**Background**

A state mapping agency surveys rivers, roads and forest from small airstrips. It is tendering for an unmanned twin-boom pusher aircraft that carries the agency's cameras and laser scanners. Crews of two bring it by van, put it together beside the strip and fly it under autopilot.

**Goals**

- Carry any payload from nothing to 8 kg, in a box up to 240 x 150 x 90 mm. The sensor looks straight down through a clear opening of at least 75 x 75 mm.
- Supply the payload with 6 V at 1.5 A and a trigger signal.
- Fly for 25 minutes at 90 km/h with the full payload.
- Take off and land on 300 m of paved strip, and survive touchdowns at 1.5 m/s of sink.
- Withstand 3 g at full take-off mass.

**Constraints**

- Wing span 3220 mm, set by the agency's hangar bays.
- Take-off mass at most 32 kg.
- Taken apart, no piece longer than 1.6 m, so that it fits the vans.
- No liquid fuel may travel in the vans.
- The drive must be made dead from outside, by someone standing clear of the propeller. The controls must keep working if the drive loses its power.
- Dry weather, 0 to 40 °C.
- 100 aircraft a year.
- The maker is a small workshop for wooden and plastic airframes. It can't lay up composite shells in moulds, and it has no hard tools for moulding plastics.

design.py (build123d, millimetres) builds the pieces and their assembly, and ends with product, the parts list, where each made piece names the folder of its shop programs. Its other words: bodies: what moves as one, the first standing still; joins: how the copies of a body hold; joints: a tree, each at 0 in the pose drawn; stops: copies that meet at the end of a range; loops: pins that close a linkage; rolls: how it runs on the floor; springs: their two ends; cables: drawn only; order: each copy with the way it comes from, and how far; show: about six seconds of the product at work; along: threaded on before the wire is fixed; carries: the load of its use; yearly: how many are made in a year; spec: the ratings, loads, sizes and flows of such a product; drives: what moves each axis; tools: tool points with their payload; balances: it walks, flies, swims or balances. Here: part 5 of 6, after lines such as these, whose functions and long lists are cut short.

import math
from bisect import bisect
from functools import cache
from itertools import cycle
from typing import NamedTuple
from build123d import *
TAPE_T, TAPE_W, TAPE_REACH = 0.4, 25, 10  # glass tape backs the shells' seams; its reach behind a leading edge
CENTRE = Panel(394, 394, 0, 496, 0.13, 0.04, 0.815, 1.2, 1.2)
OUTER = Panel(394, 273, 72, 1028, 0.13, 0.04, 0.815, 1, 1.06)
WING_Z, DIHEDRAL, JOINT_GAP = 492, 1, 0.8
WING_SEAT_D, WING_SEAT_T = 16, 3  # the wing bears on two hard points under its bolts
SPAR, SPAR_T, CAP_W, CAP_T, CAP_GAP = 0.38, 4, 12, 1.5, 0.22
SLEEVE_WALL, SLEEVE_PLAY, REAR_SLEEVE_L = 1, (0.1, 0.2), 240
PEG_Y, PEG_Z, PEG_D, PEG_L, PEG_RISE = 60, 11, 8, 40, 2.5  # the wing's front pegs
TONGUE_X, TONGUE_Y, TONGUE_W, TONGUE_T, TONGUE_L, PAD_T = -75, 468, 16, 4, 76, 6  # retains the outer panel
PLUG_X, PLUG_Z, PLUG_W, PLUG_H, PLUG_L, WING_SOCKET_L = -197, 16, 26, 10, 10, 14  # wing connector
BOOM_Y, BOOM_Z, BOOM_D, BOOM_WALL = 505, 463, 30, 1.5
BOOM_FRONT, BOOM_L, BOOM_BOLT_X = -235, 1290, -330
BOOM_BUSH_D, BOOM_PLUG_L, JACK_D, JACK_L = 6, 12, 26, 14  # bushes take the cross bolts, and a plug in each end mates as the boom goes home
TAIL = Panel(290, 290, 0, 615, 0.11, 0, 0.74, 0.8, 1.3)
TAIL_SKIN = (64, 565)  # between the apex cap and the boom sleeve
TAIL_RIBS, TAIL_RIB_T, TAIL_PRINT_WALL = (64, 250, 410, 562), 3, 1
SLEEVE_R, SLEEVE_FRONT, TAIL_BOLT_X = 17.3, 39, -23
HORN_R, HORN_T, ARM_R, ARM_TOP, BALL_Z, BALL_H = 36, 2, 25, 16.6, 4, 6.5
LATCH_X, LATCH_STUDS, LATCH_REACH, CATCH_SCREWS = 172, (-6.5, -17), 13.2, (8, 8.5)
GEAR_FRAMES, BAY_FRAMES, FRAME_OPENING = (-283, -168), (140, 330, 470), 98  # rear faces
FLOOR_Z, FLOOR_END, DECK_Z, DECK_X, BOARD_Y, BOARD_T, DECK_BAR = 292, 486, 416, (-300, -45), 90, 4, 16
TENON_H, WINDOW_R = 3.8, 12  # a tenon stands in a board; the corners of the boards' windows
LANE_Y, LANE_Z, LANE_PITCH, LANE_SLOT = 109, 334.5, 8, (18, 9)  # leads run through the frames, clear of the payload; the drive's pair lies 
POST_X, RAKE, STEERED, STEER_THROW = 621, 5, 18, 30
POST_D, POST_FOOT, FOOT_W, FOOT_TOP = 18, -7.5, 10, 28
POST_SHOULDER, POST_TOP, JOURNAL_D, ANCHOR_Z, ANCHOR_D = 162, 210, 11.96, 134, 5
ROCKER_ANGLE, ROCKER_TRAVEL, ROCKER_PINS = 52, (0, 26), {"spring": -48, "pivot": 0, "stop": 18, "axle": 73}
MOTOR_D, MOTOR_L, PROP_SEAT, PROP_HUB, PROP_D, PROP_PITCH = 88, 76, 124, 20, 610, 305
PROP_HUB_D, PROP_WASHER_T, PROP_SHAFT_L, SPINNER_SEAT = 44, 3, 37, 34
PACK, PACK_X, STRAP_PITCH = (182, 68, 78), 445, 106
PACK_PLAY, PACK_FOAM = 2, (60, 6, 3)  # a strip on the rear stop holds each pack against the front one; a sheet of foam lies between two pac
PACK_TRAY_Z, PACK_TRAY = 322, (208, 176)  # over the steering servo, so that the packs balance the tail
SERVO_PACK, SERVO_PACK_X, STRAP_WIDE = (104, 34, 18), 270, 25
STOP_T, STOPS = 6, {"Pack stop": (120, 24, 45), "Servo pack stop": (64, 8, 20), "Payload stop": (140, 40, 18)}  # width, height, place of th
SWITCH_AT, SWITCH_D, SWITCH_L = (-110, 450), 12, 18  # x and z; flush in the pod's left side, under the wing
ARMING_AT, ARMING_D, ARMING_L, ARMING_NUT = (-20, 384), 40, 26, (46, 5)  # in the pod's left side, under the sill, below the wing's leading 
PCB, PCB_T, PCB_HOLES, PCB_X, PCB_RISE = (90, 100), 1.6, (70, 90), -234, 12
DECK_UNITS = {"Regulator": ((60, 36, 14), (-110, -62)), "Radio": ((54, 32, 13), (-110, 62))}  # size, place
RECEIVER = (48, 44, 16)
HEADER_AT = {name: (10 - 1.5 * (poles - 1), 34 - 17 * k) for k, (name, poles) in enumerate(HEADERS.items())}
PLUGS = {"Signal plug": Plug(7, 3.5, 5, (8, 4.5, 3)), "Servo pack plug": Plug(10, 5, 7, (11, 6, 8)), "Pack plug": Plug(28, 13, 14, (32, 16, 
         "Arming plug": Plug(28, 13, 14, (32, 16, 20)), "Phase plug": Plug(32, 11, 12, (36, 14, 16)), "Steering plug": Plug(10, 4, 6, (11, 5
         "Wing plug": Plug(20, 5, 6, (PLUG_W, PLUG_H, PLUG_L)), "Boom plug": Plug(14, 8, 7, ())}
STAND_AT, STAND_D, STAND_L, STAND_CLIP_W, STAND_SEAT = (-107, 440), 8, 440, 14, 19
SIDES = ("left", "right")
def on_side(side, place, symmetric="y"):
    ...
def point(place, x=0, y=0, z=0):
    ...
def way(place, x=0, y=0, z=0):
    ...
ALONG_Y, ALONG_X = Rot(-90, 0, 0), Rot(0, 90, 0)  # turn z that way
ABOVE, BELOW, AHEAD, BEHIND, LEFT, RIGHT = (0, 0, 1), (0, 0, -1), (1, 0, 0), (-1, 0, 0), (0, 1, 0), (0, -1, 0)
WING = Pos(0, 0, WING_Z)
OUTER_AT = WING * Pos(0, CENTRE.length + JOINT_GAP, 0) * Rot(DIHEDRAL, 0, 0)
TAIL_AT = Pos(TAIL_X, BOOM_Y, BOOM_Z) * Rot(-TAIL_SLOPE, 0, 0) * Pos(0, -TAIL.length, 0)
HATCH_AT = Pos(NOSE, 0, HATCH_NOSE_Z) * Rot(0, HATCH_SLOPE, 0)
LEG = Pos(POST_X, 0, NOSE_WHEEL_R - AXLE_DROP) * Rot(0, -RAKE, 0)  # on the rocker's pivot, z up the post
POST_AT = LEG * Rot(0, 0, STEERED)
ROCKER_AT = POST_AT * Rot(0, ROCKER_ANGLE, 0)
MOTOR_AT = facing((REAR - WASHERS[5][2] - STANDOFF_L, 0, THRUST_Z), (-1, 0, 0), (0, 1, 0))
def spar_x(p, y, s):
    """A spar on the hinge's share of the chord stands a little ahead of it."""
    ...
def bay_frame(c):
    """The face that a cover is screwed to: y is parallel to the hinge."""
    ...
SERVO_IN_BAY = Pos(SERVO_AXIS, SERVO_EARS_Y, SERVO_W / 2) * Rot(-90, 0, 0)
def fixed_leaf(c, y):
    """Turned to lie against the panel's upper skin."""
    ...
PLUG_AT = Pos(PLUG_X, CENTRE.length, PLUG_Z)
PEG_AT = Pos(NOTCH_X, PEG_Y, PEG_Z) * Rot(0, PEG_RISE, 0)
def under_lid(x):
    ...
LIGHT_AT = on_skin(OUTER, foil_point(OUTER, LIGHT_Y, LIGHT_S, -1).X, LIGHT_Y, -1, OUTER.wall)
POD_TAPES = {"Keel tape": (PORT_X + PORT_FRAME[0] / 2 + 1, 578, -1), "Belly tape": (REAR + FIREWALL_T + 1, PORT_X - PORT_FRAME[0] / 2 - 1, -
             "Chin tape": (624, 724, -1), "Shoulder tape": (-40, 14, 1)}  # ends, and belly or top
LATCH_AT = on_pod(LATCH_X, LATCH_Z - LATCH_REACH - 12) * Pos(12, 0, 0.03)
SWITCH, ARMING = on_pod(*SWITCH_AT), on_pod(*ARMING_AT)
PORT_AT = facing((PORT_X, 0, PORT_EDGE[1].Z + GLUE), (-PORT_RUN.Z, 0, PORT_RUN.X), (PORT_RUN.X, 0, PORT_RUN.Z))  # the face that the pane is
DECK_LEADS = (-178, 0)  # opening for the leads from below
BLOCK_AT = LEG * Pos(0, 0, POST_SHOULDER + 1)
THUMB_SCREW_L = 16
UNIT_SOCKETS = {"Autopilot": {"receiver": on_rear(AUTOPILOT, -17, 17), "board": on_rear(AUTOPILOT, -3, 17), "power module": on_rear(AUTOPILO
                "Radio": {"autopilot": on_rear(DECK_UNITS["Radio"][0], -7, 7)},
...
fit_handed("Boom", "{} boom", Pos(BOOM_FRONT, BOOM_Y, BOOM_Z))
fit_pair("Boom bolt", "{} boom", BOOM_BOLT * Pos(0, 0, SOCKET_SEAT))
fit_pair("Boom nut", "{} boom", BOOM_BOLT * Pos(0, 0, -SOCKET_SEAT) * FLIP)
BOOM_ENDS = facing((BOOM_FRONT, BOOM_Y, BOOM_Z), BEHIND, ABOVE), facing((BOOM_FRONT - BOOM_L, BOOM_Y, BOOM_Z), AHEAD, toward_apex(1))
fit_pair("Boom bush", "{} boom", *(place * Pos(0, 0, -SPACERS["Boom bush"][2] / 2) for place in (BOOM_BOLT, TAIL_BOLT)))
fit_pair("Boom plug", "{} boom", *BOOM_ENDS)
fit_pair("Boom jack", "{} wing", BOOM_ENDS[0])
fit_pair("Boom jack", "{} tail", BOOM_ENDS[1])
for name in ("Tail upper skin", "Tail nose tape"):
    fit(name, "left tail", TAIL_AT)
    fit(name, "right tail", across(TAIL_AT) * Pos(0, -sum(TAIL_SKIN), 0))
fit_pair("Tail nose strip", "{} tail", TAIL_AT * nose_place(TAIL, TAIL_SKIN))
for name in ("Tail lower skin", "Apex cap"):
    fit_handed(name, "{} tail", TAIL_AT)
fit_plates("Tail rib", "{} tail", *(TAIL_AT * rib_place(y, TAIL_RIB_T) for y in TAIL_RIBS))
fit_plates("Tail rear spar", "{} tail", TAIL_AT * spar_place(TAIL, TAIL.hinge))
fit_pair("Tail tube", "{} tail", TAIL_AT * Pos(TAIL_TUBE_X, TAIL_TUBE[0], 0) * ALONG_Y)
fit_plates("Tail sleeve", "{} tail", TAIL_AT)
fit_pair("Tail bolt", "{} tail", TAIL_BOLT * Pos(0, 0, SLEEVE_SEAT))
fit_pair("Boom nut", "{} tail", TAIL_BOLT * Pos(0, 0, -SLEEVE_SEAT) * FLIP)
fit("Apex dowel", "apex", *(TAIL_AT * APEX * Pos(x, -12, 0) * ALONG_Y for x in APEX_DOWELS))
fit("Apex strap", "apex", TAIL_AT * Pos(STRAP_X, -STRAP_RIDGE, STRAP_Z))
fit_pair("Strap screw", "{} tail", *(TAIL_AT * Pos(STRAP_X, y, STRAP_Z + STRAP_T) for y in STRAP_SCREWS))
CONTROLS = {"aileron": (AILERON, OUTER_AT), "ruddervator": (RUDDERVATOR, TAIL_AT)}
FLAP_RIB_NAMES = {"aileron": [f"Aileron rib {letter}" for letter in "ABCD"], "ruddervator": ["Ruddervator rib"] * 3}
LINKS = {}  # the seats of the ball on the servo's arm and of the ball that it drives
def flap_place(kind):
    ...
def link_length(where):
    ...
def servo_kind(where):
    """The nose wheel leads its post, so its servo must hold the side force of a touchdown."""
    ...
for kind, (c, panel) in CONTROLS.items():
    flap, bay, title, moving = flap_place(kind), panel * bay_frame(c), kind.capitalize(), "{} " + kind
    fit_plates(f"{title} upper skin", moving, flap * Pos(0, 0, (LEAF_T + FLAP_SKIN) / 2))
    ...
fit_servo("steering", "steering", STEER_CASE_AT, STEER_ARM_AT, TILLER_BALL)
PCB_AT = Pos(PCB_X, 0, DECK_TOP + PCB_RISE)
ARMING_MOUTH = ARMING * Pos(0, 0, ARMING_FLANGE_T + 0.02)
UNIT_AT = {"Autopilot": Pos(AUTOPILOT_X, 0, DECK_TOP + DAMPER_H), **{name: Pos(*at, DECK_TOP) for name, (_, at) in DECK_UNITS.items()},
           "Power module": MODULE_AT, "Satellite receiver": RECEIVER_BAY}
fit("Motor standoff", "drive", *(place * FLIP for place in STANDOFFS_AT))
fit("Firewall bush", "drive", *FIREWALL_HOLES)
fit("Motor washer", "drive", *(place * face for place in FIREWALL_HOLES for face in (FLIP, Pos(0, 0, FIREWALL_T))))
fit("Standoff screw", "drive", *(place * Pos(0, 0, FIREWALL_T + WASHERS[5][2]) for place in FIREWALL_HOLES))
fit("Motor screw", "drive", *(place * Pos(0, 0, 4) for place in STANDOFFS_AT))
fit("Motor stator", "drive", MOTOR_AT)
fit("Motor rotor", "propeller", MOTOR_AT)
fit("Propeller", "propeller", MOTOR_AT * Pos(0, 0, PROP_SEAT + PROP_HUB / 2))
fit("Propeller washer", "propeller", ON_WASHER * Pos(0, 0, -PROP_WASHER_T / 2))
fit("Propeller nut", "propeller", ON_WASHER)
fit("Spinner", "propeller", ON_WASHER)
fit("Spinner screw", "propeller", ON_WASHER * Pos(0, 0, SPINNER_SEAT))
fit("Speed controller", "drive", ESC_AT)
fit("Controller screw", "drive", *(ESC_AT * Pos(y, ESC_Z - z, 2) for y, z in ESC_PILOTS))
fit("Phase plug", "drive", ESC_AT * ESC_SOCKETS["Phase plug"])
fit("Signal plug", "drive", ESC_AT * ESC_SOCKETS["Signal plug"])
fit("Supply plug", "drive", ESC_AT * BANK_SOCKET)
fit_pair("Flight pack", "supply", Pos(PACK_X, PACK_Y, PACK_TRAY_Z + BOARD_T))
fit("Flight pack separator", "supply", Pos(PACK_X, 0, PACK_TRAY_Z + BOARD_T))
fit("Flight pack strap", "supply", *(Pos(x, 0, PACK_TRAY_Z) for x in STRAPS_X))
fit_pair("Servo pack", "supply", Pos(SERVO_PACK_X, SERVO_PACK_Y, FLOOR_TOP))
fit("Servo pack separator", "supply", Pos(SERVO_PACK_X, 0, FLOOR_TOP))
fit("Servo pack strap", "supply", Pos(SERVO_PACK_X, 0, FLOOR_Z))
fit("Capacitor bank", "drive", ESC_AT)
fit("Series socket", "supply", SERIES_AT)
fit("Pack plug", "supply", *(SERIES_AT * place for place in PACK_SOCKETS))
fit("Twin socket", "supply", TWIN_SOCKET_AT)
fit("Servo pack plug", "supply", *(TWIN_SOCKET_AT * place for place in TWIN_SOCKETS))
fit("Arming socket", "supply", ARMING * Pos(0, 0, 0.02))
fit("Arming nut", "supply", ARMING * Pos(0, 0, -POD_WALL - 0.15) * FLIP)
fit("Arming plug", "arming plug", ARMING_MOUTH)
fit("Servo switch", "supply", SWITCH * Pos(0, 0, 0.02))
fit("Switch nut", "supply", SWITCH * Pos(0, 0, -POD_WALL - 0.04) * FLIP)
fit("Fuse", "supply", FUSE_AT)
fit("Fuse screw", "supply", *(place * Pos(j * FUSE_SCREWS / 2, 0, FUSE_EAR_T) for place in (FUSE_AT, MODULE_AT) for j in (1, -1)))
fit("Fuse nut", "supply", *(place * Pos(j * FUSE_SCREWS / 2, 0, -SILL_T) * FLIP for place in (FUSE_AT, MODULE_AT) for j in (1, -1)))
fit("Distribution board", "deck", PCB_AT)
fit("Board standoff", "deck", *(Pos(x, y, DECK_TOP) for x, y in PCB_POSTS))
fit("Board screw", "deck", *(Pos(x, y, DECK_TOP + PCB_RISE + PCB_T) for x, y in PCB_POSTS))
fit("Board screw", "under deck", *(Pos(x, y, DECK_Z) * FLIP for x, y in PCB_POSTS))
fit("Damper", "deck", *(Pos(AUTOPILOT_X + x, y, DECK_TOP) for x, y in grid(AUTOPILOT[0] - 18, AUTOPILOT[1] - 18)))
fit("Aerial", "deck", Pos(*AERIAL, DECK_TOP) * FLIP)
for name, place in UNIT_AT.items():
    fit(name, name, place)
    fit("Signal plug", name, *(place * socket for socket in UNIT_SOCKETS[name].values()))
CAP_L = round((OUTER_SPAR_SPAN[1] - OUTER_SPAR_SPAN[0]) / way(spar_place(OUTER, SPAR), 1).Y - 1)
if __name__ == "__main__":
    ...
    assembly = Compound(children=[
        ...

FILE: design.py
        *copies("Satellite receiver", make_unit("Satellite receiver", RECEIVER)),  # Satellite receiver
        *copies("Radio", make_unit("Radio", DECK_UNITS["Radio"][0])),  # Radio
    ])

def named(where, *names):
    """The copies of some kinds, or of all, that belong somewhere; a handed kind is found by its stem."""
    kinds = [kind for name in names for kind in (name, f"{name} left", f"{name} right") if kind in FITTED] or FITTED
    return [f"{kind}-{k}" for kind in dict.fromkeys(kinds) for k, (there, _) in enumerate(FITTED[kind], 1) if where in (None, there)]


def xyz(v):
    return [round(value, 4) + 0.0 for value in v]


def made(material, finish, *names):
    kinds = [copy.rsplit("-", 1)[0] for copy in named(None, *names)]
    return {kind: {"folder": kind.lower().replace(" ", "_"), "material": material, "finish": finish} for kind in kinds}


def unit(name, material, finish, grams, **more):
    return {"bought": name, "material": material, "finish": finish, "grams": grams, **more}


def thread(male, d, pitch, start, end):
    return {"male": male, "d": d, "pitch": pitch, "from": list(start), "to": list(end)}


def carbon(name, grams):
    return unit(name, "carbon fibre", "black plastic", grams)


def tape(length):
    return unit(f"glass tape {TAPE_W} mm laid in epoxy, {length} long", "glass fibre", "#cfd8c4 plastic", round(0.018 * length, 1))


PAINT = "#d4d8de paint"
CONTROL_KINDS = [kind.capitalize() for kind in CONTROLS]
SERVOS = {"Servo": (2, 0.15), "Steering servo": (5, 0.2)}  # N m at stall, seconds per 60 degrees
SERVO, STEERING_SERVO = (f"digital servo 40 x 20, 6 V, {stall} N m, {time} s per 60 degrees, metal gears, with its arm and a socket for its lead" for stall, time in SERVOS.values())
MOTOR = "brushless outrunner motor 88 mm, 180 rpm per V, for 12 cells (50.4 V), 130 A, with mounting cross and propeller shaft"
LATCH, HINGE, BALL_LINK = "toggle latch 40 mm on M3 studs, with catch plate", "pinned nylon hinge 16 x 24, with keying holes", "ball link M3"
MAIN_WHEEL, NOSE_WHEEL = "spoked wheel 125 x 20 for bearings 608", "rubber wheel 95 x 28, aluminium hub, bore 8"
ARMING_PAIR = "arming plug 150 A 60 V, anti-spark, two 7 mm contacts, with its panel socket M40 x 1.5"
STANDARD = {
    "Latch nut": "ISO10511 M3", "Cowl screw": "ISO7380 M4x16", "Cowl dowel": "ISO2338 6x20", "Hatch peg": "ISO2338 6x20", "Catch screw": "ISO7045 M2.5x6", "Catch nut": "ISO4032 M2.5",
    "Gear bolt": "ISO7380 M5x50", "Bearing inner ring": "BEARING 608", "Bearing outer ring": "BEARING 608",
    "Block screw": "ISO7380 M4x20", "Tiller pin": "ISO2338 3x24", "Spring anchor": "ISO4762 M5x35", "Anchor nut": "ISO4035 M5",
    "Wing peg": f"ISO2338 {PEG_D}x{PEG_L}", "Wing bolt": "ISO7380 M6x25", "Tongue screw": "ISO7380 M4x12", "Boom bolt": "ISO7380 M4x40", "Boom nut": "ISO10511 M4",
    "Apex dowel": "ISO2338 6x24", "Cover screw": "ISO7380 M3x6", "Servo screw": "TAPPING 2.2x9.5",
    "Link screw": "ISO7380 M3x16", "Link nut": "ISO10511 M3", "Jam nut": "ISO4032 M3", "Standoff screw": "ISO7380 M5x20", "Motor screw": "ISO4762 M5x16", "Spinner screw": "ISO4762 M4x30",
    "Propeller nut": "ISO7040 M10", "Controller screw": "TAPPING 2.9x9.5", "Board screw": "ISO7380 M3x8", "Fuse screw": "ISO7380 M3x12", "Fuse nut": "ISO10511 M3", "Tiller screw": "ISO7380 M3x12",
    "Beam dowel": "ISO2338 4x20", "Cheek dowel": "ISO2338 5x22", "Steering stop": "ISO2338 5x20", "Rail nut": "ISO4032 M4",
    **{f"{where.split()[-1].capitalize()} pushrod": f"ROD M3x{link_length(where)}" for where in LINKS},
}
BRIGHT = {"Rocker screw": "ISO7380 M4x10", "Axle bolt": "ISO4762 M8x45", "Axle nut": "ISO7040 M8", "Tail bolt": "ISO7380 M4x40", "Strap screw": "TAPPING 2.9x9.5"}
PIECES = {
    **made("ABS", PAINT, "Pod half", "Hatch", "Cowl"),
    **made("spruce", PAINT, "Centre nose strip", "Outer nose strip", "Tail nose strip"),
    **made("plywood", PAINT, "Centre upper skin", "Centre lower skin", "Wing lid", "Outer upper skin", "Outer lower skin", "Tail upper skin",
           "Tail lower skin", *(f"{kind} {side} skin" for kind in CONTROL_KINDS for side in ("upper", "lower"))),
    **made("ABS", "black plastic", "Servo cover", "Pitot cover", "Receiver cover"),
    **made("acrylic", "clear", "Port pane"),
    **made("PA12", PAINT, "Wing tip", "Boom socket", "Socket nose", "Tail sleeve", "Apex cap"),
    **made("PA12", "white plastic", "Flap block", *(f"{kind} hinge block" for kind in CONTROL_KINDS), "Stand clip"),
    **made("plywood", "plywood", "Cowl ring", "Baffle", "Wing frame", *GEAR_FRAME_NAMES, *BAY_FRAME_NAMES, "Gear plate", "Gear bearer", "Wing plate", "Floor", "Port frame", "Payload fence", "Pack rail", "Pack tray", *STOPS, "Payload bar", "Deck",
           "Hatch sill", "Hatch keeper", "Hatch rim", "Hatch guide", "Hatch former", "Nose bulkhead", "Steering tray", "Centre spar", "Centre rear spar", *CENTRE_RIB_NAMES, *PEG_WALL_NAMES,
           "Wing seat", "Light seat", "Tongue pad", "Lid tongue", "Lid rib", "Lid bar", "Lid ledge", "Outer spar", "Outer rear spar", *OUTER_RIB_NAMES, *PACKER_NAMES, "Tail rib", "Tail rear spar",
           "Servo frame", *(f"{kind} spar" for kind in CONTROL_KINDS), *FLAP_RIB_NAMES["aileron"], "Ruddervator rib"),
    **made("plywood", PAINT, "Firewall", "Outer rib C", "Aileron rib A"),  # these show from outside
    **made("beech", "beech", "Servo block", "Bolt beam"),
    **made("phenolic laminate", "black plastic", *(f"{kind} horn" for kind in CONTROL_KINDS)),
    **made("aluminium 7075-T6", PAINT, "Main bow"),
    **made("aluminium 7075-T6", "aluminium", "Nose post", "Stop cheek", "Rocker plate", "Axle spacer", "Bearing spacer"),
    **made("aluminium 6061-T6", "aluminium", "Gear spacer", "Steering block", "Backing plate", "Tiller", "Wing tongue", "Motor standoff", "Firewall bush", "Boom bush", "Propeller washer"),
    **made("aluminium 5052-H32", "aluminium", "Apex strap"),
    **made("alloy steel 42CrMo4", "zinc steel", "Rocker pin", "Spring pin"),
    **made("acetal (POM)", "white plastic", "Pivot spacer"),
    **made("spring steel", "blackened steel", "Nose spring"),
    **made("FR4", "green", "Distribution board"),
    **{name: {"bought": standard} for name, standard in STANDARD.items()},
    **{name: {"bought": standard, "finish": "zinc steel"} for name, standard in BRIGHT.items()},
    "Light left": {"bought": "LED 5", "finish": "red plastic"},
    "Light right": {"bought": "LED 5", "finish": "green plastic"},
    **{name: unit("tee nut M4 x 8, four prongs, steel", "mild steel", "zinc steel", 2, threads=[thread(False, 4, 0.7, (0, 0, -7), (0, 0, 1))]) for name in ("Cowl tee nut", "Floor tee nut")},
    "Thumb screw": unit("knurled thumb screw M4 x 16, with collar, head 16 x 9.5", "mild steel", "zinc steel", 9, threads=[thread(True, 4, 0.7, (0, 0, 0), (0, 0, -THUMB_SCREW_L))]),
    "Motor washer": unit("large or penny washer ISO7093 M5, 15 x 1, zinc steel", "mild steel", "zinc steel", 1.2),
    "Wing washer": unit("large or penny washer ISO7093 M6, 18 x 1.6, zinc steel", "mild steel", "zinc steel", 2.8),
    "Gear tee nut": unit("tee nut M5 x 10, four prongs, steel", "mild steel", "zinc steel", 3, threads=[thread(False, 5, 0.8, (0, 0, -8.8), (0, 0, 1.2))]),
    "Wing tee nut": unit("tee nut M6 x 9, four prongs, steel", "mild steel", "zinc steel", 3.8, threads=[thread(False, 6, 1, (0, 0, -7.7), (0, 0, 1.3))]),
    "Cover insert": unit("flanged insert M3 x 4.6, knurled brass", "brass", "brass", 0.5, threads=[thread(False, 3, 0.5, (0, 0, -3.8), (0, 0, 0.8))]),
    "Board standoff": unit("hexagon standoff M3 x 12, female-female, 5.5 across flats, brass", "brass", "brass", 2.1, threads=[thread(False, 3, 0.5, (0, 0, 0), (0, 0, PCB_RISE))]),
    "Latch base": unit(LATCH, "stainless steel", "stainless steel", 3, threads=[thread(True, 3, 0.5, (x, 0, 0), (x, 0, -7)) for x in LATCH_STUDS]),
    "Latch lever": unit(LATCH, "stainless steel", "stainless steel", 4),
    "Latch bail": unit(LATCH, "stainless steel", "stainless steel", 1),
    "Latch catch": unit("catch plate 15 mm for a toggle latch", "stainless steel", "stainless steel", 1.3),
    "Lid latch": unit("sprung hatch latch, pin 2.6", "PA6", "light grey plastic", 3),
    "Main hub": unit(MAIN_WHEEL, "PA6-GF30", "black plastic", 90),
    "Main tyre": unit(MAIN_WHEEL, "TPU", "#9a9aa0 plastic", 62),
    "Nose hub": unit(NOSE_WHEEL, "aluminium", "aluminium", 55),
    "Nose tyre": unit(NOSE_WHEEL, "rubber", "black rubber", 80),
    "Steering bush": unit("flanged plain bush 12 x 14 x 10, flange 20, plastic", "acetal", "grey plastic", 0.8),
    "Centre spar cap": carbon(f"pultruded carbon strip {CAP_W} x {CAP_T}, {2 * CENTRE.length} long", 28),
    "Outer spar cap": carbon(f"pultruded carbon strip {CAP_W} x {CAP_T}, {CAP_L} long", 29),
    "Main joiner": carbon("carbon wing joiner tube 30 x 27, 700 long", 146),
    "Rear joiner": carbon("carbon wing joiner tube 12 x 9, 420 long", 32),
    "Main sleeve": carbon("carbon sleeve for a 30 mm wing joiner, 992 long", 142),
    "Rear sleeve": carbon(f"carbon sleeve for a 12 mm wing joiner, {REAR_SLEEVE_L} long", 14),
    "Tail tube": carbon("carbon tube 16 x 14, 550 long", 40),
    **{f"Boom {side}": carbon(f"carbon tube 30 x 27, {BOOM_L} long, chamfered, notched and cross-drilled to order", 268) for side in SIDES},
    "Stand leg": carbon(f"carbon tube 8 x 6, {STAND_L} long", 15),
    "Stand grommet": unit("rubber grommet for an 11 mm hole, 11 x 7.6, 6 mm panel", "rubber", "black rubber", 0.6),
    "Stop buffer": unit("polyurethane tube 12 x 8, 95 Shore A, 29 long", "TPU", "black rubber", 2.2),
    **{name: tape(round(end - start, -1)) for name, (start, end, _) in POD_TAPES.items()},
    "Centre nose tape": tape(CENTRE_TAPE_SPAN[1] - CENTRE_TAPE_SPAN[0]),
    **{f"Outer nose tape {side}": tape(OUTER.length) for side in SIDES},
    "Tail nose tape": tape(TAIL_SKIN[1] - TAIL_SKIN[0]),
    "Hinge fixed leaf": unit(HINGE, "PA6", "white plastic", 0.3),
    "Hinge moving leaf": unit(HINGE, "PA6", "white plastic", 0.2),
    "Link ball": unit(BALL_LINK, "brass", "brass", 0.8),
    "Link socket": unit(BALL_LINK, "PA6-GF30", "black plastic", 0.6, threads=[thread(False, 3, 0.5, (LINK_THREAD[1], 0, 0), (LINK_THREAD[0], 0, 0))]),
    "Servo": unit(SERVO, "PA6-GF30", "black plastic", 48),
    "Servo arm": unit(SERVO, "aluminium", "aluminium", 4),
    "Steering servo": unit(STEERING_SERVO, "aluminium", "black paint", 78),
    "Steering servo arm": unit(STEERING_SERVO, "aluminium", "aluminium", 4),
    "Steering plug": unit("keyed latching plug, 3 poles, 8 A, crimped to its lead", "PA6", "black plastic", 0.8),
    "Motor stator": unit(MOTOR, "aluminium", "black paint", 660),
    "Motor rotor": unit(MOTOR, "aluminium", "black paint", 520, threads=[thread(True, 10, 1.5, (0, 0, PROP_SEAT + PROP_SHAFT_L), (0, 0, PROP_SEAT + PROP_HUB - 3)),
                                                                          thread(False, 4, 0.7, (0, 0, PROP_SEAT + PROP_SHAFT_L), (0, 0, PROP_SEAT + PROP_SHAFT_L - 14))]),
    "Spinner": unit("spinner cone 44 mm, aluminium, for a centre screw", "aluminium", "aluminium", 25),
    "Propeller": unit("pusher propeller 24 x 12 inch, bore 10", "beech", PAINT, 140),
    "Speed controller": unit("brushless speed controller 160 A, 60 V, limited to 130 A, reversible in operation, opto-isolated input, telemetry output, keyed sockets for supply, phases and signal", "aluminium", "black paint", 225),
    "Capacitor bank": unit("capacitor bank 4700 uF 63 V, low impedance, with a keyed plug and socket for 150 A", "aluminium", "black plastic", 90),
    "Supply plug": unit("keyed two-pole plug 150 A 60 V, on the drive's leads", "PA6", "yellow plastic", 20),
    "Phase plug": unit("keyed three-pole plug 150 A 60 V, on the motor's leads", "PA6", "yellow plastic", 22),
    "Power module": unit("power module 60 V 200 A: voltage and Hall current sensor, with screw terminals and a fused 5.3 V 3 A output", "aluminium", "black plastic", 45),
    "Series socket": unit("series block with two keyed anti-spark sockets, 150 A 60 V", "PA6-GF30", "black plastic", 50),
    "Pack plug": unit("keyed two-pole plug 150 A 60 V, on a flight pack's leads", "PA6", "yellow plastic", 20),
    "Twin socket": unit("block with two keyed sockets XT30, 15 A", "PA6", "black plastic", 10),
    "Servo pack plug": unit("keyed two-pole plug XT30, 15 A", "PA6", "yellow plastic", 1.5),
    "Signal plug": unit("keyed latching plug 3 A, crimped to its lead", "PA6", "white plastic", 0.4),
    "Boom plug": unit("blind-mating connector, 3 poles, 5 A, plug for a 27 mm bore, with a key lug", "PA6", "black plastic", 4),
    "Boom jack": unit("blind-mating connector, 3 poles, 5 A, socket 26 mm, with a key rib", "PA6", "black plastic", 4),
    "Flight pack": unit("lithium-ion pack 6S4P of 21700 cells, 21.6 V 20 Ah, 200 A, with protection board, thermistor and balance socket", "PVC", "#27407a plastic", 1820),
    "Servo pack": unit("lithium polymer pack 2S 7.4 V 3.3 Ah, with protection board, thermistor and balance socket", "PVC", "#27407a plastic", 140),
    "Flight pack strap": unit("hook-and-loop battery strap 25 x 600", "fabric", "black fabric", 10, flexible=True),
    "Servo pack strap": unit("hook-and-loop battery strap 25 x 220", "fabric", "black fabric", 5, flexible=True),
    "Payload strap": unit("webbing strap 25 x 900 with cam buckle, 2.5 kN", "fabric", "black fabric", 34, flexible=True),
    "Arming socket": unit(ARMING_PAIR, "PA6", "black plastic", 42, threads=[thread(True, ARMING_D, 1.5, (0, 0, -ARMING_THREAD), (0, 0, 0))]),
    "Arming plug": unit(ARMING_PAIR, "PA6", "red plastic", 24),
    "Arming nut": unit("panel nut M40 x 1.5, 46 across flats, nylon", "PA6", "black plastic", 3.3, threads=[thread(False, ARMING_D, 1.5, (0, 0, 0), (0, 0, ARMING_NUT[1]))]),
    "Fuse": unit("bolt-down fuse 150 A 58 V in its covered holder", "PA6-GF30", "black plastic", 35),
    "Servo switch": unit("latching push-button switch 12 mm, flush, 2 A", "stainless steel", "stainless steel", 7, threads=[thread(True, SWITCH_D, 0.75, (0, 0, -10), (0, 0, 0))]),
    "Switch nut": unit("panel nut M12 x 0.75, 14 across flats, brass", "brass", "brass", 1, threads=[thread(False, SWITCH_D, 0.75, (0, 0, 0), (0, 0, 2))]),
    "Wing socket": unit("wing connector, 8 poles, 10 A, socket", "PA6", "black plastic", 5),
    "Wing plug": unit("wing connector, 8 poles, 10 A, plug", "PA6", "black plastic", 5),
    "Regulator": unit("regulator 7.4 V to 6 V 20 A, fused, with two supply inputs and a switch input", "aluminium", "blue paint", 45),
    "Autopilot": unit("autopilot 5 to 6 V 3 W with two supply inputs, three inertial units, and two barometers and an airspeed sensor on pitot and static ports", "aluminium", "dark grey paint", 95),
    "Satellite receiver": unit("satellite receiver 5 V 0.5 W with compass and patch aerial", "ABS", "black plastic", 35),
    "Radio": unit("radio link 5 V 3 W, 900 MHz", "aluminium", "dark grey paint", 30),
    "Hatch cushion": unit("self-adhesive rubber pad 10 x 3, EPDM, 60 Shore A", "rubber EPDM", "black rubber", 0.3),
    "Pack foam": unit("self-adhesive foam strip 6 x 3, 60 long, EPDM", "foam", "black rubber", 0.2),
    **{f"{name} separator": unit(f"flame-retardant foam sheet {PACK_PLAY} mm, {pack[0]} x {pack[2]}", "foam", "black rubber", grams) for name, pack, grams in (("Flight pack", PACK, 2.7), ("Servo pack", SERVO_PACK, 0.4))},
    "Damper": unit("self-adhesive gel damper 12 x 10", "silicone", "blue rubber", 1),
    "Pitot tube": unit("pitot-static tube on its mast, with two barbed nipples", "aluminium", "aluminium", 22),
    "Aerial": unit("whip aerial 900 MHz", "TPE", "black rubber", 8),
}
PIECES["Nose post"]["threads"] = [thread(False, ANCHOR_D, 0.8, (-POST_D / 2, 0, ANCHOR_Z), (POST_D / 2, 0, ANCHOR_Z))]
PIECES["Wing tongue"]["threads"] = [thread(False, 4, 0.7, (0, 0, -TONGUE_T / 2), (0, 0, TONGUE_T / 2))]


def join(how, firsts, seconds):
    return [[first, second, how] for first in firsts for second in seconds]


def bond(where, name, *others):
    return join("glue", named(where, name), named(where, *others))


def each(how, firsts, seconds):
    return [[first, second, how] for first, second in zip(firsts, seconds)]


def panel_bonds(where, skins, *inside):
    return [*bond(where, *skins), *(joint for skin_name in skins for joint in bond(where, skin_name, *inside))]


CENTRE_SKINS = ("Centre upper skin", "Centre lower skin")
# Screws in metal threads without a lock nut are set with medium thread-locker, which is not listed
JOINS = [
    ["Pod half left-1", "Pod half right-1", "glue"],
    *bond("pod", "Pod half", *POD_TAPES, "Firewall", "Wing frame", *GEAR_FRAME_NAMES, *BAY_FRAME_NAMES, "Wing plate", "Hatch sill"),
    *bond(None, "Pod half", "Nose bulkhead", "Steering tray"), *bond("nose", "Nose bulkhead", "Steering tray"),
    *bond("pod", "Floor", "Firewall", "Wing frame", *GEAR_FRAME_NAMES, *BAY_FRAME_NAMES, "Pack rail", "Servo pack stop", "Payload stop", "Floor tee nut"),
    *bond("pod", "Pack tray", "Pack stop"), *each("glue", ["Pack stop-2", "Pack stop-2", "Servo pack stop-2"], named(None, "Pack foam")),
    *each("glue", ["Pack rail-1"] * 2 + ["Pack rail-2"] * 2, named(None, "Rail nut")), *bond("pod", "Deck", "Wing frame", *GEAR_FRAME_NAMES),
    *bond("pod", "Gear plate", *GEAR_FRAME_NAMES, "Gear bearer"), *each("glue", named(None, "Gear bearer"), named(None, *GEAR_FRAME_NAMES[::-1])),
    *bond("pod", "Floor", "Gear bearer", "Gear tee nut"), *bond("pod", "Payload bar", "Payload fence"), *bond("pod", "Port frame", "Pod half"), *join("glue", ["Port frame-1"], named("port", "Cover insert")),
    *bond("pod", "Wing plate", "Firewall", "Wing tee nut"), *bond(None, "Hatch sill", "Wing frame", "Hatch keeper", "Hatch cushion", "Series socket"),
    *bond("pod", "Cowl", "Cowl ring", "Baffle"), *bond(None, "Firewall", "Cowl tee nut", "Cowl dowel", "Firewall bush"),
    *bond("hatch", "Hatch", "Hatch rim", "Hatch former", "Hatch guide"), *bond("hatch", "Hatch former", "Hatch rim", "Hatch peg"), *bond("hatch", "Hatch rim", "Hatch guide"),
    *bond("pod", "Stand leg", "Stand clip"), ["Stand leg-1", "Stand grommet-1", "press"],
    *join("press", ["Steering block-1"], named("nose", "Steering bush", "Steering stop")), *join("press", ["Cheek dowel-1"], named("steering", "Nose post", "Stop cheek")),
    *join("press", ["Tiller pin-1"], named("steering", "Nose post", "Tiller")),
    *panel_bonds("centre", CENTRE_SKINS, *CENTRE_RIB_NAMES, "Centre rear spar", *PEG_WALL_NAMES, "Bolt beam", "Centre nose tape"),
    *each("glue", ["Centre lower skin-1", "Centre upper skin-1"], named("centre", "Centre spar cap")), *each("glue", named(None, "Centre nose tape"), named(None, "Centre nose strip")),
    *bond("centre", "Centre spar", "Centre spar cap", *CENTRE_RIB_NAMES), *bond("centre", "Main sleeve", *CENTRE_RIB_NAMES),
    *each("glue", cycle(named(None, "Rear sleeve")), named("centre", *CENTRE_RIB_NAMES[1:])[2:]), *each("glue", cycle(named(None, "Centre rear spar")), named("centre", *CENTRE_RIB_NAMES)),
    *each("glue", named(None, "Wing socket"), named("centre", "Centre end rib")), *bond("centre", "Wing peg", *PEG_WALL_NAMES),
    *bond("centre", CENTRE_RIB_NAMES[0], *PEG_WALL_NAMES, "Bolt beam", "Lid ledge"), *bond("centre", "Bolt beam", "Wing seat", "Beam dowel"),
    *each("glue", ["Centre root rib-1"] * 2 + ["Centre root rib-2"] * 2, named(None, "Beam dowel")),
    *bond("centre", "Centre lower skin", "Tongue pad"), *bond("centre", "Centre upper skin", "Lid ledge"),
    *bond("centre", "Wing lid", "Lid tongue", "Lid latch", "Lid rib", "Lid bar"), *bond("centre", "Lid rib", "Lid bar"), *each("glue", named(None, "Lid rib"), named(None, "Lid latch")),
    *(joint for bay in ("pitot bay", "receiver bay") for joint in (*join("glue", ["Centre lower skin-1"], named(bay, "Servo frame")), *bond(bay, "Servo frame", "Cover insert"))),
    *bond(None, "Pitot cover", "Pitot tube"), *bond(None, "Receiver cover", "Satellite receiver"), *join("glue", ["Apex cap left-1"], named("apex", "Apex dowel")),
    *bond(None, "Deck", "Damper", "Aerial", *DECK_UNITS), *bond(None, "Autopilot", "Damper"), *bond(None, "Floor", "Twin socket"),
    *(joint for name in UNIT_AT for joint in join("press", named(name, name), named(name, "Signal plug"))),

    *(joint for where in LINKS for joint in join("press", *(named(f"{where} bay", name) for name in servo_kind(where)))),
    *join("press", ["Series socket-1"], named(None, "Pack plug")), *join("press", ["Twin socket-1"], named(None, "Servo pack plug")),
    *join("press", ["Speed controller-1"], named("drive", "Capacitor bank", "Phase plug", "Signal plug")), ["Capacitor bank-1", "Supply plug-1", "press"],
]
for side in SIDES:
    wing, tail = f"{side} wing", f"{side} tail"
    JOINS += [
        *join("press", named(f"{side} wheel", "Main hub"), named(f"{side} wheel", "Bearing outer ring")),
        *panel_bonds(wing, ("Outer upper skin", "Outer lower skin"), *OUTER_RIB_NAMES, "Outer rear spar", "Outer nose tape"), *bond(wing, "Outer nose tape", "Outer nose strip"),
        *each("glue", named(wing, "Outer lower skin", "Outer upper skin"), named(wing, "Outer spar cap")),
        *bond(wing, "Outer spar", "Outer spar cap", *OUTER_RIB_NAMES, *PACKER_NAMES), *bond(wing, "Main joiner", *OUTER_RIB_NAMES[:4], *PACKER_NAMES), *bond(wing, "Rear joiner", *OUTER_RIB_NAMES[:3]),
        *bond(wing, "Wing tongue", *OUTER_RIB_NAMES[:2]), *bond(wing, "Wing plug", OUTER_RIB_NAMES[0]), *bond(wing, "Wing tip", OUTER_RIB_NAMES[-1]),
        *bond(wing, "Light seat", "Outer lower skin", "Light"), *bond(wing, "Boom socket", "Socket nose", *OUTER_RIB_NAMES[:2], "Boom jack"), *bond(wing, "Socket nose", *OUTER_RIB_NAMES[:2]),
        *bond(f"{side} boom", "Boom", "Boom bush", "Boom plug"), *bond(tail, "Tail sleeve", "Boom jack"),
        *join("glue", named(tail, "Tail upper skin", "Tail lower skin"), named(tail, "Tail rib", "Tail rear spar", "Tail nose tape")), *bond(tail, "Tail nose tape", "Tail nose strip"),
        *bond(tail, "Tail tube", "Tail rib", "Tail sleeve", "Apex cap"),
        *each("glue", named(tail, "Apex cap", "Tail sleeve"), named(tail, "Tail rib")[::len(TAIL_RIBS) - 1]),
    ]
    for kind, where, panel in (("aileron", wing, "Outer"), ("ruddervator", tail, "Tail")):
        flap, bay, title = f"{side} {kind}", f"{side} {kind} bay", kind.capitalize()
        JOINS += [
            *panel_bonds(flap, (f"{title} upper skin", f"{title} lower skin"), f"{title} spar", f"{title} horn", *FLAP_RIB_NAMES[kind]),
            *bond(flap, f"{title} upper skin", "Hinge moving leaf"), *bond(flap, "Flap block", f"{title} upper skin", f"{title} spar"),
            *each("glue", named(flap, "Flap block"), named(flap, "Hinge moving leaf")), *each("glue", named(bay, f"{title} hinge block"), named(bay, "Hinge fixed leaf")),
            *join("glue", named(where, f"{panel} upper skin"), named(bay, "Hinge fixed leaf")), *join("glue", named(where, f"{panel} upper skin", f"{panel} rear spar"), named(bay, f"{title} hinge block")),
            *bond(bay, "Servo cover", "Servo block"), *bond(bay, "Servo frame", "Cover insert"), *join("glue", named(where, f"{panel} lower skin"), named(bay, "Servo frame")),
        ]


def hinge(name, on, place, axis=(0, 0, 1), **more):
    return {"name": name, "type": "hinge", "on": on, "moves": name, "at": xyz(place.position), "axis": xyz(way(place, *axis)), **more}


JOINTS = [
    hinge("propeller", "airframe", MOTOR_AT),
    *(hinge(f"{side} {kind}", "airframe", on_side(side, flap_place(kind) * Pos(0, c.hinges[1], 0)), (0, 1, 0), range=[c.droop - c.throw, c.droop + c.throw])
      for kind, (c, _) in CONTROLS.items() for side in SIDES),
    hinge("steering", "airframe", BLOCK_AT, range=[-STEER_THROW - STEERED, STEER_THROW - STEERED]),
    hinge("rocker", "steering", ROCKER_AT, (0, -1, 0), range=list(ROCKER_TRAVEL)),
    hinge("nose wheel", "rocker", NOSE_WHEEL_AT),
    *(hinge(f"{side} wheel", "airframe", on_side(side, WHEEL_AT)) for side in SIDES),
    *(hinge(f"{where} arm", "airframe", seats[0] * Pos(-ARM_R, 0, 0)) for where, seats in LINKS.items()),
    *(hinge(f"{where} link", f"{where} arm", seats[0] * Pos(0, 0, BALL_Z)) for where, seats in LINKS.items()),
    {**hinge("arming plug", "airframe", ARMING_MOUTH), "type": "slide", "range": [0, 20], "comes_out": True, "holds_by": ["Arming socket-1", "Arming plug-1"]},
]


def put(what, source=None, travel=60, **more):
    return {"put": what, **more} if source is None else {"put": what, "from": xyz(source), "travel": travel, **more}


def group(name, steps, *arrival, **more):
    return [{"group": name, "steps": steps}, put([f"@{name}"], *arrival, **more)]


def in_turn(where, name, outward=1, travel=50):
    """Each copy along its own z: screws, nuts and pins."""
    return [put([f"{name}-{k}"], way(place, z=outward), travel) for k, (there, place) in enumerate(FITTED[name], 1) if where in (None, there)]


def one_by_one(what, source, travel=80):
    return [put([copy], source, travel) for copy in what]


def link_steps(where):
    ends = list(zip(named(f"{where} link", "Link socket"), named(f"{where} arm", "Link ball") + named(where, "Link ball")))
    seats = LINKS[where]
    run = (point(seats[1], z=BALL_Z) - point(seats[0], z=BALL_Z)).normalized()
    pushrod = [put(named(f"{where} link", f"{where.split()[-1].capitalize()} pushrod")), *in_turn(f"{where} link", "Jam nut", -1, 20), put(list(ends[0]), -run, 30), put(list(ends[1]), run, 30)]
    return [*group(f"{where} pushrod", pushrod, way(seats[0], z=1), 12),
            *(step for body in (f"{where} arm", where) for step in in_turn(body, "Link screw", 1, 18) + in_turn(body, "Tiller screw") + in_turn(body, "Link nut", 1, 8))]


def bay_steps(bay, up):
    return [put(named(bay, "Servo frame"), up), put(named(bay, "Cover insert"), up)]


def leading_edge_steps(where, name, panel):
    """The tape is laid on the lower skin, and the nose strip is bedded on it."""
    return [put(named(where, f"{name} nose tape"), path=[xyz(way(panel, -TAPE_REACH - 4)), xyz(way(panel, z=60))]), put(named(where, f"{name} nose strip"), way(panel, 1))]


def surface_steps(side, kind):
    """The hinge blocks go on the open panel, and the fixed leaves drop on their studs."""
    c, panel = CONTROLS[kind]
    flap, bay, title = f"{side} {kind}", f"{side} {kind} bay", kind.capitalize()
    down, leaf = way(on_side(side, flap_place(kind)), z=-1), on_side(side, panel * fixed_leaf(c, c.hinges[0]))
    surface = [put(named(flap, f"{title} upper skin")), *(put(list(leaves), down, 30) for leaves in zip(named(flap, "Hinge moving leaf"), named(bay, "Hinge fixed leaf"))),
               put(named(flap, "Flap block"), down), *one_by_one(named(flap, f"{title} spar", *FLAP_RIB_NAMES[kind], f"{title} horn"), down), put(named(flap, f"{title} lower skin"), down)]
    return [put(named(bay, f"{title} hinge block"), way(leaf, -1), 40), *group(f"{flap} surface", surface, path=[xyz(way(leaf, z=1.6)), xyz(way(leaf, -40))])]


def servo_steps(side, kind):
    c, panel = CONTROLS[kind]
    flap, bay, inward = f"{side} {kind}", f"{side} {kind} bay", way(on_side(side, panel * bay_frame(c)), z=1)
    servo = [put(named(bay, "Servo cover")), put(named(bay, "Servo block"), inward), put(named(bay, "Servo") + named(f"{flap} arm", "Servo arm"), inward), *in_turn(bay, "Servo screw"),
             *in_turn(bay, "Signal plug")]
    return [*group(f"{flap} servo", servo, -inward, 40), *in_turn(bay, "Cover screw"), *link_steps(flap)]


def wing_steps(side):
    """Joiners, tongue and plug go into the centre panel first, and the open outer panel is bonded to them there, so that they line up."""
    wing, boom, panel = f"{side} wing", f"{side} boom", on_side(side, OUTER_AT)
    up, out = way(panel, z=1), LEFT if side == "left" else RIGHT
    lower_cap, upper_cap = named(wing, "Outer spar cap")
    skeleton = [put(named(wing, "Outer lower skin")), *leading_edge_steps(wing, "Outer", panel), *bay_steps(f"{side} aileron bay", up), *in_turn(wing, "Light seat"), *in_turn(wing, f"Light {side}", -1),
                *one_by_one([lower_cap, *named(wing, "Outer spar", *OUTER_RIB_NAMES, "Outer rear spar")], up), put(named(wing, *PACKER_NAMES), up)]
    socket = [put(named(wing, "Boom socket")), *in_turn(wing, "Boom jack", 1, 230)]
    tube_steps = [put(named(boom, "Boom")), *in_turn(boom, "Boom bush"), *in_turn(boom, "Boom plug", -1)]
    return [*one_by_one(named(wing, *JOINER_NAMES, "Wing tongue", "Wing plug"), out, 360), *in_turn(f"{side} centre", "Tongue screw"), *group(f"{side} open panel", skeleton, out, 380),
            *surface_steps(side, "aileron"), *one_by_one([upper_cap, *named(wing, "Outer upper skin")], up), *group(f"{side} socket", socket, -up), put(named(wing, "Socket nose"), -up),
            *servo_steps(side, "aileron"), put(named(wing, "Wing tip"), way(panel, y=out[1])),
            *group(boom, tube_steps, BEHIND, 230), *in_turn(boom, "Boom bolt"), *in_turn(boom, "Boom nut")]


def tail_steps(side):
    tail, panel = f"{side} tail", on_side(side, TAIL_AT)
    up, outward = way(panel, z=1), way(panel, y=1 if side == "left" else -1)
    return [put(named(tail, "Tail lower skin")), *leading_edge_steps(tail, "Tail", panel), *bay_steps(f"{side} ruddervator bay", up), *one_by_one(named(tail, "Tail rib", "Tail rear spar"), up),
            put(named(tail, "Tail tube"), outward, 600), *surface_steps(side, "ruddervator"), put(named(tail, "Tail upper skin"), up), put(named(tail, "Apex cap"), -outward),
            *servo_steps(side, "ruddervator"), put(named(tail, "Tail sleeve"), outward), *in_turn(tail, "Boom jack", 1, 180)]


def wheel_steps(side):
    axle, wheel, out = f"{side} axle", f"{side} wheel", way(on_side(side, WHEEL_AT), z=1)
    inner, outer = (list(rings) for rings in zip(named(axle, "Bearing inner ring"), named(wheel, "Bearing outer ring")))
    hub = [put(named(wheel, "Main hub", "Main tyre")), put(inner, -out), put(named(axle, "Bearing spacer"), out), put(outer, out)]
    return [*in_turn(axle, "Axle bolt"), *in_turn(axle, "Axle spacer"), *group(f"{side} wheel with its bearings", hub, out), *in_turn(axle, "Axle nut")]


def latch_steps(side):
    return [put(named(f"{side} latch", "Latch base", "Latch lever"), way(on_side(side, LATCH_AT), z=1), 20), *in_turn(f"{side} latch", "Latch nut", 1, 15)]


POST_UP, ROCKER_LEFT, HATCH_UP = way(LEG, z=1), way(ROCKER_AT, y=1), way(HATCH_AT, z=1)
ROCKER_SCREWS = in_turn("rocker", "Rocker screw", 1, 20)
ROCKER_STEPS = [put(["Rocker plate-2"]), put(named("rocker", "Spring pin", "Rocker pin"), ROCKER_LEFT), *ROCKER_SCREWS[4:],
                put(["Pivot spacer-2"], ROCKER_LEFT), put(["Stop buffer-1"], ROCKER_LEFT), put(["Nose hub-1", "Nose tyre-1"], ROCKER_LEFT)]
NOSE_STEPS = [
    put(["Steering block-1"]), *in_turn("nose", "Steering bush"), *in_turn("nose", "Steering stop"), put(["Nose bulkhead-1"], way(LEG, -1)), put(["Backing plate-1"], way(LEG, -1)), *in_turn("nose", "Block screw"),
    *group("post", [put(["Nose post-1"]), *in_turn(None, "Cheek dowel"), put(["Stop cheek-1"], ROCKER_LEFT), put(["Stop cheek-2"], -ROCKER_LEFT)], -POST_UP),
    put(["Tiller-1"], POST_UP), *in_turn(None, "Tiller pin", 1, 30), put(["Steering tray-1"], way(LEG, -1)),
    put(named(None, "Steering servo", "Steering servo arm"), POST_UP), *in_turn("steering bay", "Servo screw"), *in_turn(None, "Steering plug"), *link_steps("steering"),
    *group("rocker and wheel", ROCKER_STEPS, -ROCKER_LEFT), put(["Pivot spacer-1"], ROCKER_LEFT), put(["Nose spring-1"], ROCKER_LEFT),
    put(["Rocker plate-1"], ROCKER_LEFT), *ROCKER_SCREWS[:4], *group("anchor", [put(["Spring anchor-1"]), *in_turn(None, "Anchor nut", -1)], way(POST_AT, -1), 40),
]
BEAM_STEPS = [put(["Bolt beam-1"]), *in_turn(None, "Wing washer"), put(["Centre root rib-1"], LEFT), put(named(None, *PEG_WALL_NAMES), RIGHT), put(["Centre root rib-2"], RIGHT),
              *in_turn(None, "Beam dowel")]
LID_STEPS = [put(["Wing lid-1"]), put(["Lid tongue-1"], BELOW), put(named(None, "Lid bar"), BELOW), put(named(None, "Lid rib"), BELOW)]
LID_HEEL = spar_x(CENTRE, 0, SPAR) + CAP_W / 2  # the lid's rear lifts about the spar's cap, and then it draws back off its hooks
CENTRE_STEPS = [
    put(["Centre lower skin-1"]), *leading_edge_steps("centre", "Centre", WING), *bay_steps("pitot bay", ABOVE), *bay_steps("receiver bay", ABOVE),
    *one_by_one(["Centre spar cap-1", *named("centre", "Tongue pad", "Centre spar")], ABOVE), *group("root ribs and beam", BEAM_STEPS, ABOVE),
    *(put([copy], path=[[0, 8 * j, 0], [0, 0, 60]]) for copy, j in zip(named(None, "Centre rear spar"), (1, -1))), *one_by_one(named("centre", *CENTRE_RIB_NAMES[1:]), ABOVE),
    *in_turn(None, "Wing seat", -1), put(["Main sleeve-1"], LEFT, 1000), *in_turn(None, "Rear sleeve", 1, REAR_SLEEVE_L + 10), *in_turn(None, "Wing socket"), *in_turn(None, "Wing peg"),
    put(["Centre spar cap-2"], ABOVE), *group("upper skin", [put(["Centre upper skin-1"]), *in_turn(None, "Lid ledge", -1)], ABOVE),
    *group("pitot", [put(["Pitot cover-1"]), *in_turn(None, "Pitot tube", -1)], way(PITOT_BAY, z=-1)), *in_turn("pitot bay", "Cover screw"),
    *group("receiver", [put(["Receiver cover-1"]), *in_turn(None, "Satellite receiver"), *in_turn("Satellite receiver", "Signal plug")], way(RECEIVER_BAY, z=-1)), *in_turn("receiver bay", "Cover screw"),
    *group("lid", LID_STEPS, turn={"at": xyz((LID_HEEL, 0, WING_Z + under_lid(LID_HEEL))), "axis": [0, 1, 0], "angle": 3.5}, path=[[-11, 0, 0.9], [0, 0, 60]]),
    put(named(None, "Lid latch"), path=[xyz(way(FITTED["Lid latch"][0][1], z=-12.8)), [23, 0, 0], [0, 0, -60]]),
]
HATCH_STEPS = [put(["Hatch-1"]), *group("hatch frame", [put(["Hatch rim-1"]), put(["Hatch former-1"], HATCH_UP), *in_turn(None, "Hatch peg", -1)], path=[xyz(way(HATCH_AT, -20)), xyz(-HATCH_UP * 120)]),
               put(["Hatch guide-1"], RIGHT), put(["Hatch guide-2"], LEFT), *in_turn(None, "Latch catch"), *in_turn(None, "Catch screw"), *in_turn(None, "Catch nut", 1, 15)]
SILL_STEPS = [put(["Hatch sill-1"]), put(["Hatch keeper-1"], HATCH_UP), put(named(None, "Hatch cushion"), HATCH_UP), *in_turn(None, "Series socket"),
              *in_turn(None, "Fuse"), *in_turn(None, "Power module"), *in_turn(None, "Fuse screw"), *in_turn(None, "Fuse nut"), *in_turn("Power module", "Signal plug")]
LEFT_HALF_STEPS = [put(["Pod half left-1"]), put(["Chin tape-1", "Shoulder tape-1"], RIGHT), *latch_steps("left"), *in_turn(None, "Servo switch"), *in_turn(None, "Switch nut"),
                   put(["Arming socket-1"], way(ARMING, z=1)), *in_turn(None, "Arming nut")]
OFF_TENONS, OFF_SOCKET = TENON_H + 0.4, PLUGS["Pack plug"].deep + 1
ORDER = [
    put(["Gear plate-1"]), put(named(None, "Gear bearer"), ABOVE), put(["Rear gear frame-1"], BEHIND), put(["Front gear frame-1"], AHEAD),
    put(["Floor-1"], path=[[0, 0, OFF_TENONS], [300, 0, 0]]), *in_turn(None, "Gear tee nut"),
    put(["Firewall-1"], BEHIND), *in_turn(None, "Cowl tee nut", 1, 20), *in_turn(None, "Cowl dowel"), *in_turn(None, "Firewall bush", -1),
    put(["Wing frame-1"], path=[[0, 0, -OFF_TENONS], [560, 0, 0]]), *in_turn(None, "Stand grommet"), put(named("pod", *BAY_FRAME_NAMES), BELOW, 140), *in_turn(None, "Floor tee nut"),
    put(named(None, "Servo pack stop", "Payload stop", "Twin socket"), ABOVE),
    put(named(None, "Payload strap"), in_place="threaded"), put(["Keel tape-1", "Belly tape-1"], BELOW),
    *group("deck", [put(["Deck-1"]), put(named(None, "Board standoff"), ABOVE), *in_turn("under deck", "Board screw")], path=[[0, 0, OFF_TENONS + 2], [300, 0, 0]]),
    *group("wing plate", [put(["Wing plate-1"]), *in_turn(None, "Wing tee nut")], ABOVE),
    *in_turn(None, "Motor washer"), put(named(None, "Motor standoff"), BEHIND), *in_turn(None, "Standoff screw"), put(["Speed controller-1"], BELOW),
    put(["Capacitor bank-1"], path=[[0, 0, 46], [0, 120, 0]]), *in_turn(None, "Controller screw"), put(["Motor stator-1", "Motor rotor-1"], BEHIND), *in_turn(None, "Motor screw"),
    put(["Supply plug-1"], ABOVE), put(["Phase plug-1"], path=[[-OFF_SOCKET, 0, 0], [0, 0, -60]]), *in_turn("drive", "Signal plug", 1, 20),
    *group("left half", LEFT_HALF_STEPS, LEFT, 160), *group("nose leg", NOSE_STEPS, RIGHT, 160),
    *group("port", [put(["Port frame-1"]), put(named("port", "Cover insert"), way(PORT_AT, z=1))], RIGHT, 160),
    *(step for k, rail in enumerate(named(None, "Pack rail")) for step in group(f"rail {k + 1}", [put([rail]), put(named(None, "Rail nut")[2 * k:2 * k + 2], LEFT)], ABOVE, 120)),
    *group("tray", [put(["Pack tray-1"]), put(named(None, "Pack stop"), ABOVE)], ABOVE, 120), *in_turn("tray", "Thumb screw"), *in_turn(None, "Pack foam", 1, 20),
    *group("sill", SILL_STEPS, path=[[0, -4, 0], [0, 0, 6], xyz(way(HATCH_AT, 200)), xyz(HATCH_UP * 120)]), *group("right half", [put(["Pod half right-1"]), *latch_steps("right")], RIGHT, 160),
    *group("fence", [put(["Payload bar-1"]), put(["Payload fence-1"], ABOVE)], ABOVE), *in_turn("payload", "Thumb screw"), *in_turn(None, "Port pane", -1), *in_turn("port", "Cover screw"),
    put(named(None, "Gear spacer"), BELOW), *group("main gear", [put(["Main bow-1"]), *wheel_steps("left"), *wheel_steps("right")], BELOW), *in_turn(None, "Gear bolt"),
    put(["Distribution board-1"], ABOVE, 120), *in_turn("deck", "Board screw"), put(named(None, "Damper", "Aerial", *DECK_UNITS), ABOVE, 120), put(["Autopilot-1"], ABOVE, 120),
    *(put([copy], path=[xyz(way(UNIT_AT[name] * socket, z=16)), [0, 0, 100]]) for name in ("Autopilot", *DECK_UNITS) for copy, socket in zip(named(name, "Signal plug"), UNIT_SOCKETS[name].values())),

    *group("centre panel", CENTRE_STEPS, path=[xyz(way(PEG_AT, -14)), [0, 0, 120]]), *in_turn(None, "Wing bolt"), *wing_steps("left"), *wing_steps("right"),
    *group("tail", [*tail_steps("left"), put(named("apex", "Apex dowel"), RIGHT), *group("right tail panel", tail_steps("right"), RIGHT),
                    put(["Apex strap-1"], ABOVE), *in_turn(None, "Strap screw")], BEHIND, 170),
    *in_turn(None, "Tail bolt"), *(step for side in SIDES for step in in_turn(f"{side} tail", "Boom nut")),
    *one_by_one(named("supply", "Servo pack", "Servo pack separator", "Flight pack", "Flight pack separator"), ABOVE, 260), put(named("supply", "Flight pack strap", "Servo pack strap"), in_place="threaded"),
    *in_turn(None, "Servo pack plug", 1, 12), *in_turn(None, "Pack plug"), *group("tail stand", [put(["Stand leg-1"]), *in_turn(None, "Stand clip")], AHEAD, STAND_L + 40),
    *group("nose hatch", HATCH_STEPS, path=[xyz(way(HATCH_AT, 24)), xyz(HATCH_UP * 120)]),
    put(named(None, "Latch bail"), in_place="opened"),  # a bail stays on its lever, and is swung over its catch
    *group("cowl", [put(["Cowl-1"]), put(["Baffle-1"], AHEAD, 150), put(["Cowl ring-1"], AHEAD)], BEHIND, 260), *in_turn(None, "Cowl screw", 1, 200),
    put(["Propeller-1"], BEHIND), put(["Propeller washer-1"], BEHIND), *in_turn(None, "Propeller nut"), put(["Spinner-1"], BEHIND), *in_turn(None, "Spinner screw"), *in_turn(None, "Arming plug"),
]


def deflected(roll, pitch, yaw):
    """Shares of full throw: right wing down, nose up, nose right."""
    wanted = {"left aileron": -roll, "right aileron": roll, "left ruddervator": pitch - yaw, "right ruddervator": pitch + yaw}
    move = {name: c.droop + share * c.throw for name, share in wanted.items() for c in [CONTROLS[name.split()[1]][0]]}
    return {**move, "steering": -STEERED - yaw * STEER_THROW}


def lead(diameter, colour, *corners):
    """A fixed cable from corner to corner, bent round each at over three diameters' radius."""
    corners = [Vector(q) for q in corners]
    runs = [b - a for a, b in zip(corners, corners[1:])]
    wanted = [0, *(3.4 * diameter * math.tan(math.radians(a.get_angle(b)) / 2) + 0.1 for a, b in zip(runs, runs[1:])), 0]
    through = [(corners[0], runs[0])]
    for k, (before, after) in enumerate(zip(runs, runs[1:]), 1):
        reach = 0.99 * wanted[k] * min(1, before.length / sum(wanted[k - 1:k + 1]), after.length / sum(wanted[k:k + 2]))
        through += [(corners[k] - before.normalized() * reach, before), (corners[k] + after.normalized() * reach, after)]
    return {"d": diameter, "finish": f"{colour} rubber", "through": [["airframe", xyz(q), xyz(run.normalized())] for q, run in (*through, (corners[-1], runs[-1]))]}


def from_board(x, y, rise):
    return [point(PCB_AT, x, y, PCB_T + z) for z in (1, rise)]


def from_plug(place, reach, name="Signal plug", x=0):
    return [point(place, x, 0, PLUGS[name].grip[2] + z) for z in (0, reach)]


def from_socket(name, source, reach):
    return from_plug(UNIT_AT[name] * UNIT_SOCKETS[name][source], reach)


def from_unit(name, x, y, reach):
    """Out of a deck unit's side: x and y are shares of its half sizes."""
    size = DECK_UNITS[name][0]
    face = point(UNIT_AT[name], x * size[0] / 2, y * size[1] / 2, size[2] / 2)
    return [face, face + Vector(int(x), int(y), 0) * reach]


def wing_leads(side):
    j = 1 if side == "left" else -1

    def hand(*points):
        return [Vector(q.X, j * q.Y, q.Z) for q in map(Vector, points)]

    def in_panel(place, *points):
        return hand(*(point(place, *q) for q in points))

    def from_wing_plug(x, reach):
        return hand(*from_plug(WING * PLUG_AT * ALONG_Y, reach, "Wing plug", x))

    def to_servo(kind):
        c, panel = CONTROLS[kind]
        return hand(*from_plug(panel * bay_frame(c) * SERVO_IN_BAY * SERVO_SOCKET, 14))[::-1]

    def on_axis(end, *places):
        return in_panel(BOOM_ENDS[end], *((0, 0, z) for z in places))

    plug_z, light = WING_Z + PLUG_Z, point(LIGHT_AT, z=WING_SEAT_T + 5)
    return [
        lead(7, "black", *from_board(*HEADER_AT[f"{side} wing"], plug_z - point(PCB_AT, z=PCB_T).Z), *hand((PLUG_X, 100, plug_z), (PLUG_X, CENTRE.length - WING_SOCKET_L, plug_z))),
        lead(SERVO_LEAD, "black", *from_wing_plug(0, 30), *in_panel(OUTER_AT, (PLUG_X - 6, 232, 14), (-222, 352, 13), (-250, 490, 10)), *to_servo("aileron")),
        lead(2, "black", *from_wing_plug(8, 30), *in_panel(OUTER_AT, (PLUG_X + 4, 232, 15), (-202, 352, 16), (-205, 520, 25), (-205, 600, 24), (-212, 624, 14), (-215, 822, 12),
                                                          light + Vector(0, 0, 10), light - Vector(0, 0, 1))),
        lead(SERVO_LEAD, "black", *from_wing_plug(-8, 13), *on_axis(0, -JACK_L - 16, -JACK_L)),
        lead(SERVO_LEAD, "black", *on_axis(0, BOOM_PLUG_L, BOOM_PLUG_L + 20), *hand((BOOM_BOLT_X + 20, BOOM_Y, BOOM_Z + 8), (BOOM_BOLT_X - 20, BOOM_Y, BOOM_Z + 8)),
             *in_panel(TAIL_AT, (TAIL_BOLT_X + 20, TAIL.length - 8, 0), (TAIL_BOLT_X - 20, TAIL.length - 8, 0)), *on_axis(1, BOOM_PLUG_L + 20, BOOM_PLUG_L)),
        lead(SERVO_LEAD, "black", *on_axis(1, -JACK_L, -JACK_L - 28), *in_panel(TAIL_AT, (-152, 540, 0), (-164, 400, 0)), *to_servo("ruddervator")),
    ]


# Rails: 43.2 V (50.4 charged), 130 A. Each flight pack plugs into the series socket; plus goes on through the 150 A fuse, the power module's screw terminals and the arming plug,
# which is pulled from outside and cuts the drive. Plus and minus run as a pair to the supply plug, which sits in the capacitor bank, and that in the speed controller.
# The controller limits the current, and gives the three phases to the motor's plug.
# The power module has a thin minus of its own, reports volts and amps to the autopilot and feeds it 5.3 V, 1.2 A with radio and receiver.
# 7.4 V from either servo pack, through the twin socket, to the regulator, which the switch turns on; 6 V, 20 A from there to the distribution board.
# The board has a resettable fuse for each of four servos (2 A at stall, on 0.5 mm2), the steering servo (5 A at stall, on 0.75 mm2), the payload's outlet (2 A)
# and the autopilot's second supply, and a resistor for each light (20 mA).
# It passes six control signals and the payload's trigger out, and the controller's telemetry back. The pitot and the static hose end at the autopilot, the aerial's lead at the radio.
SERVO_LEAD, STEERING_LEAD, DRIVE_LEAD = 3.2, 3.8, 7
PACK_REAR, PACK_LEAD_Z, SLACK_X, SLACK_Z = PACK_X - PACK[0] / 2, PACK_TRAY_Z + BOARD_T + PACK[2] - 16, 240, 456  # the packs' leads loop for the tray's travel
SERVO_PACK_REAR, LEADS_X = SERVO_PACK_X - SERVO_PACK[0] / 2, DECK_LEADS[0]
PLUS_Z, MINUS_Z, BESIDE_BAY = LANE_Z + LANE_PITCH / 2, LANE_Z - LANE_PITCH / 2, FRAME_OPENING - 4.5
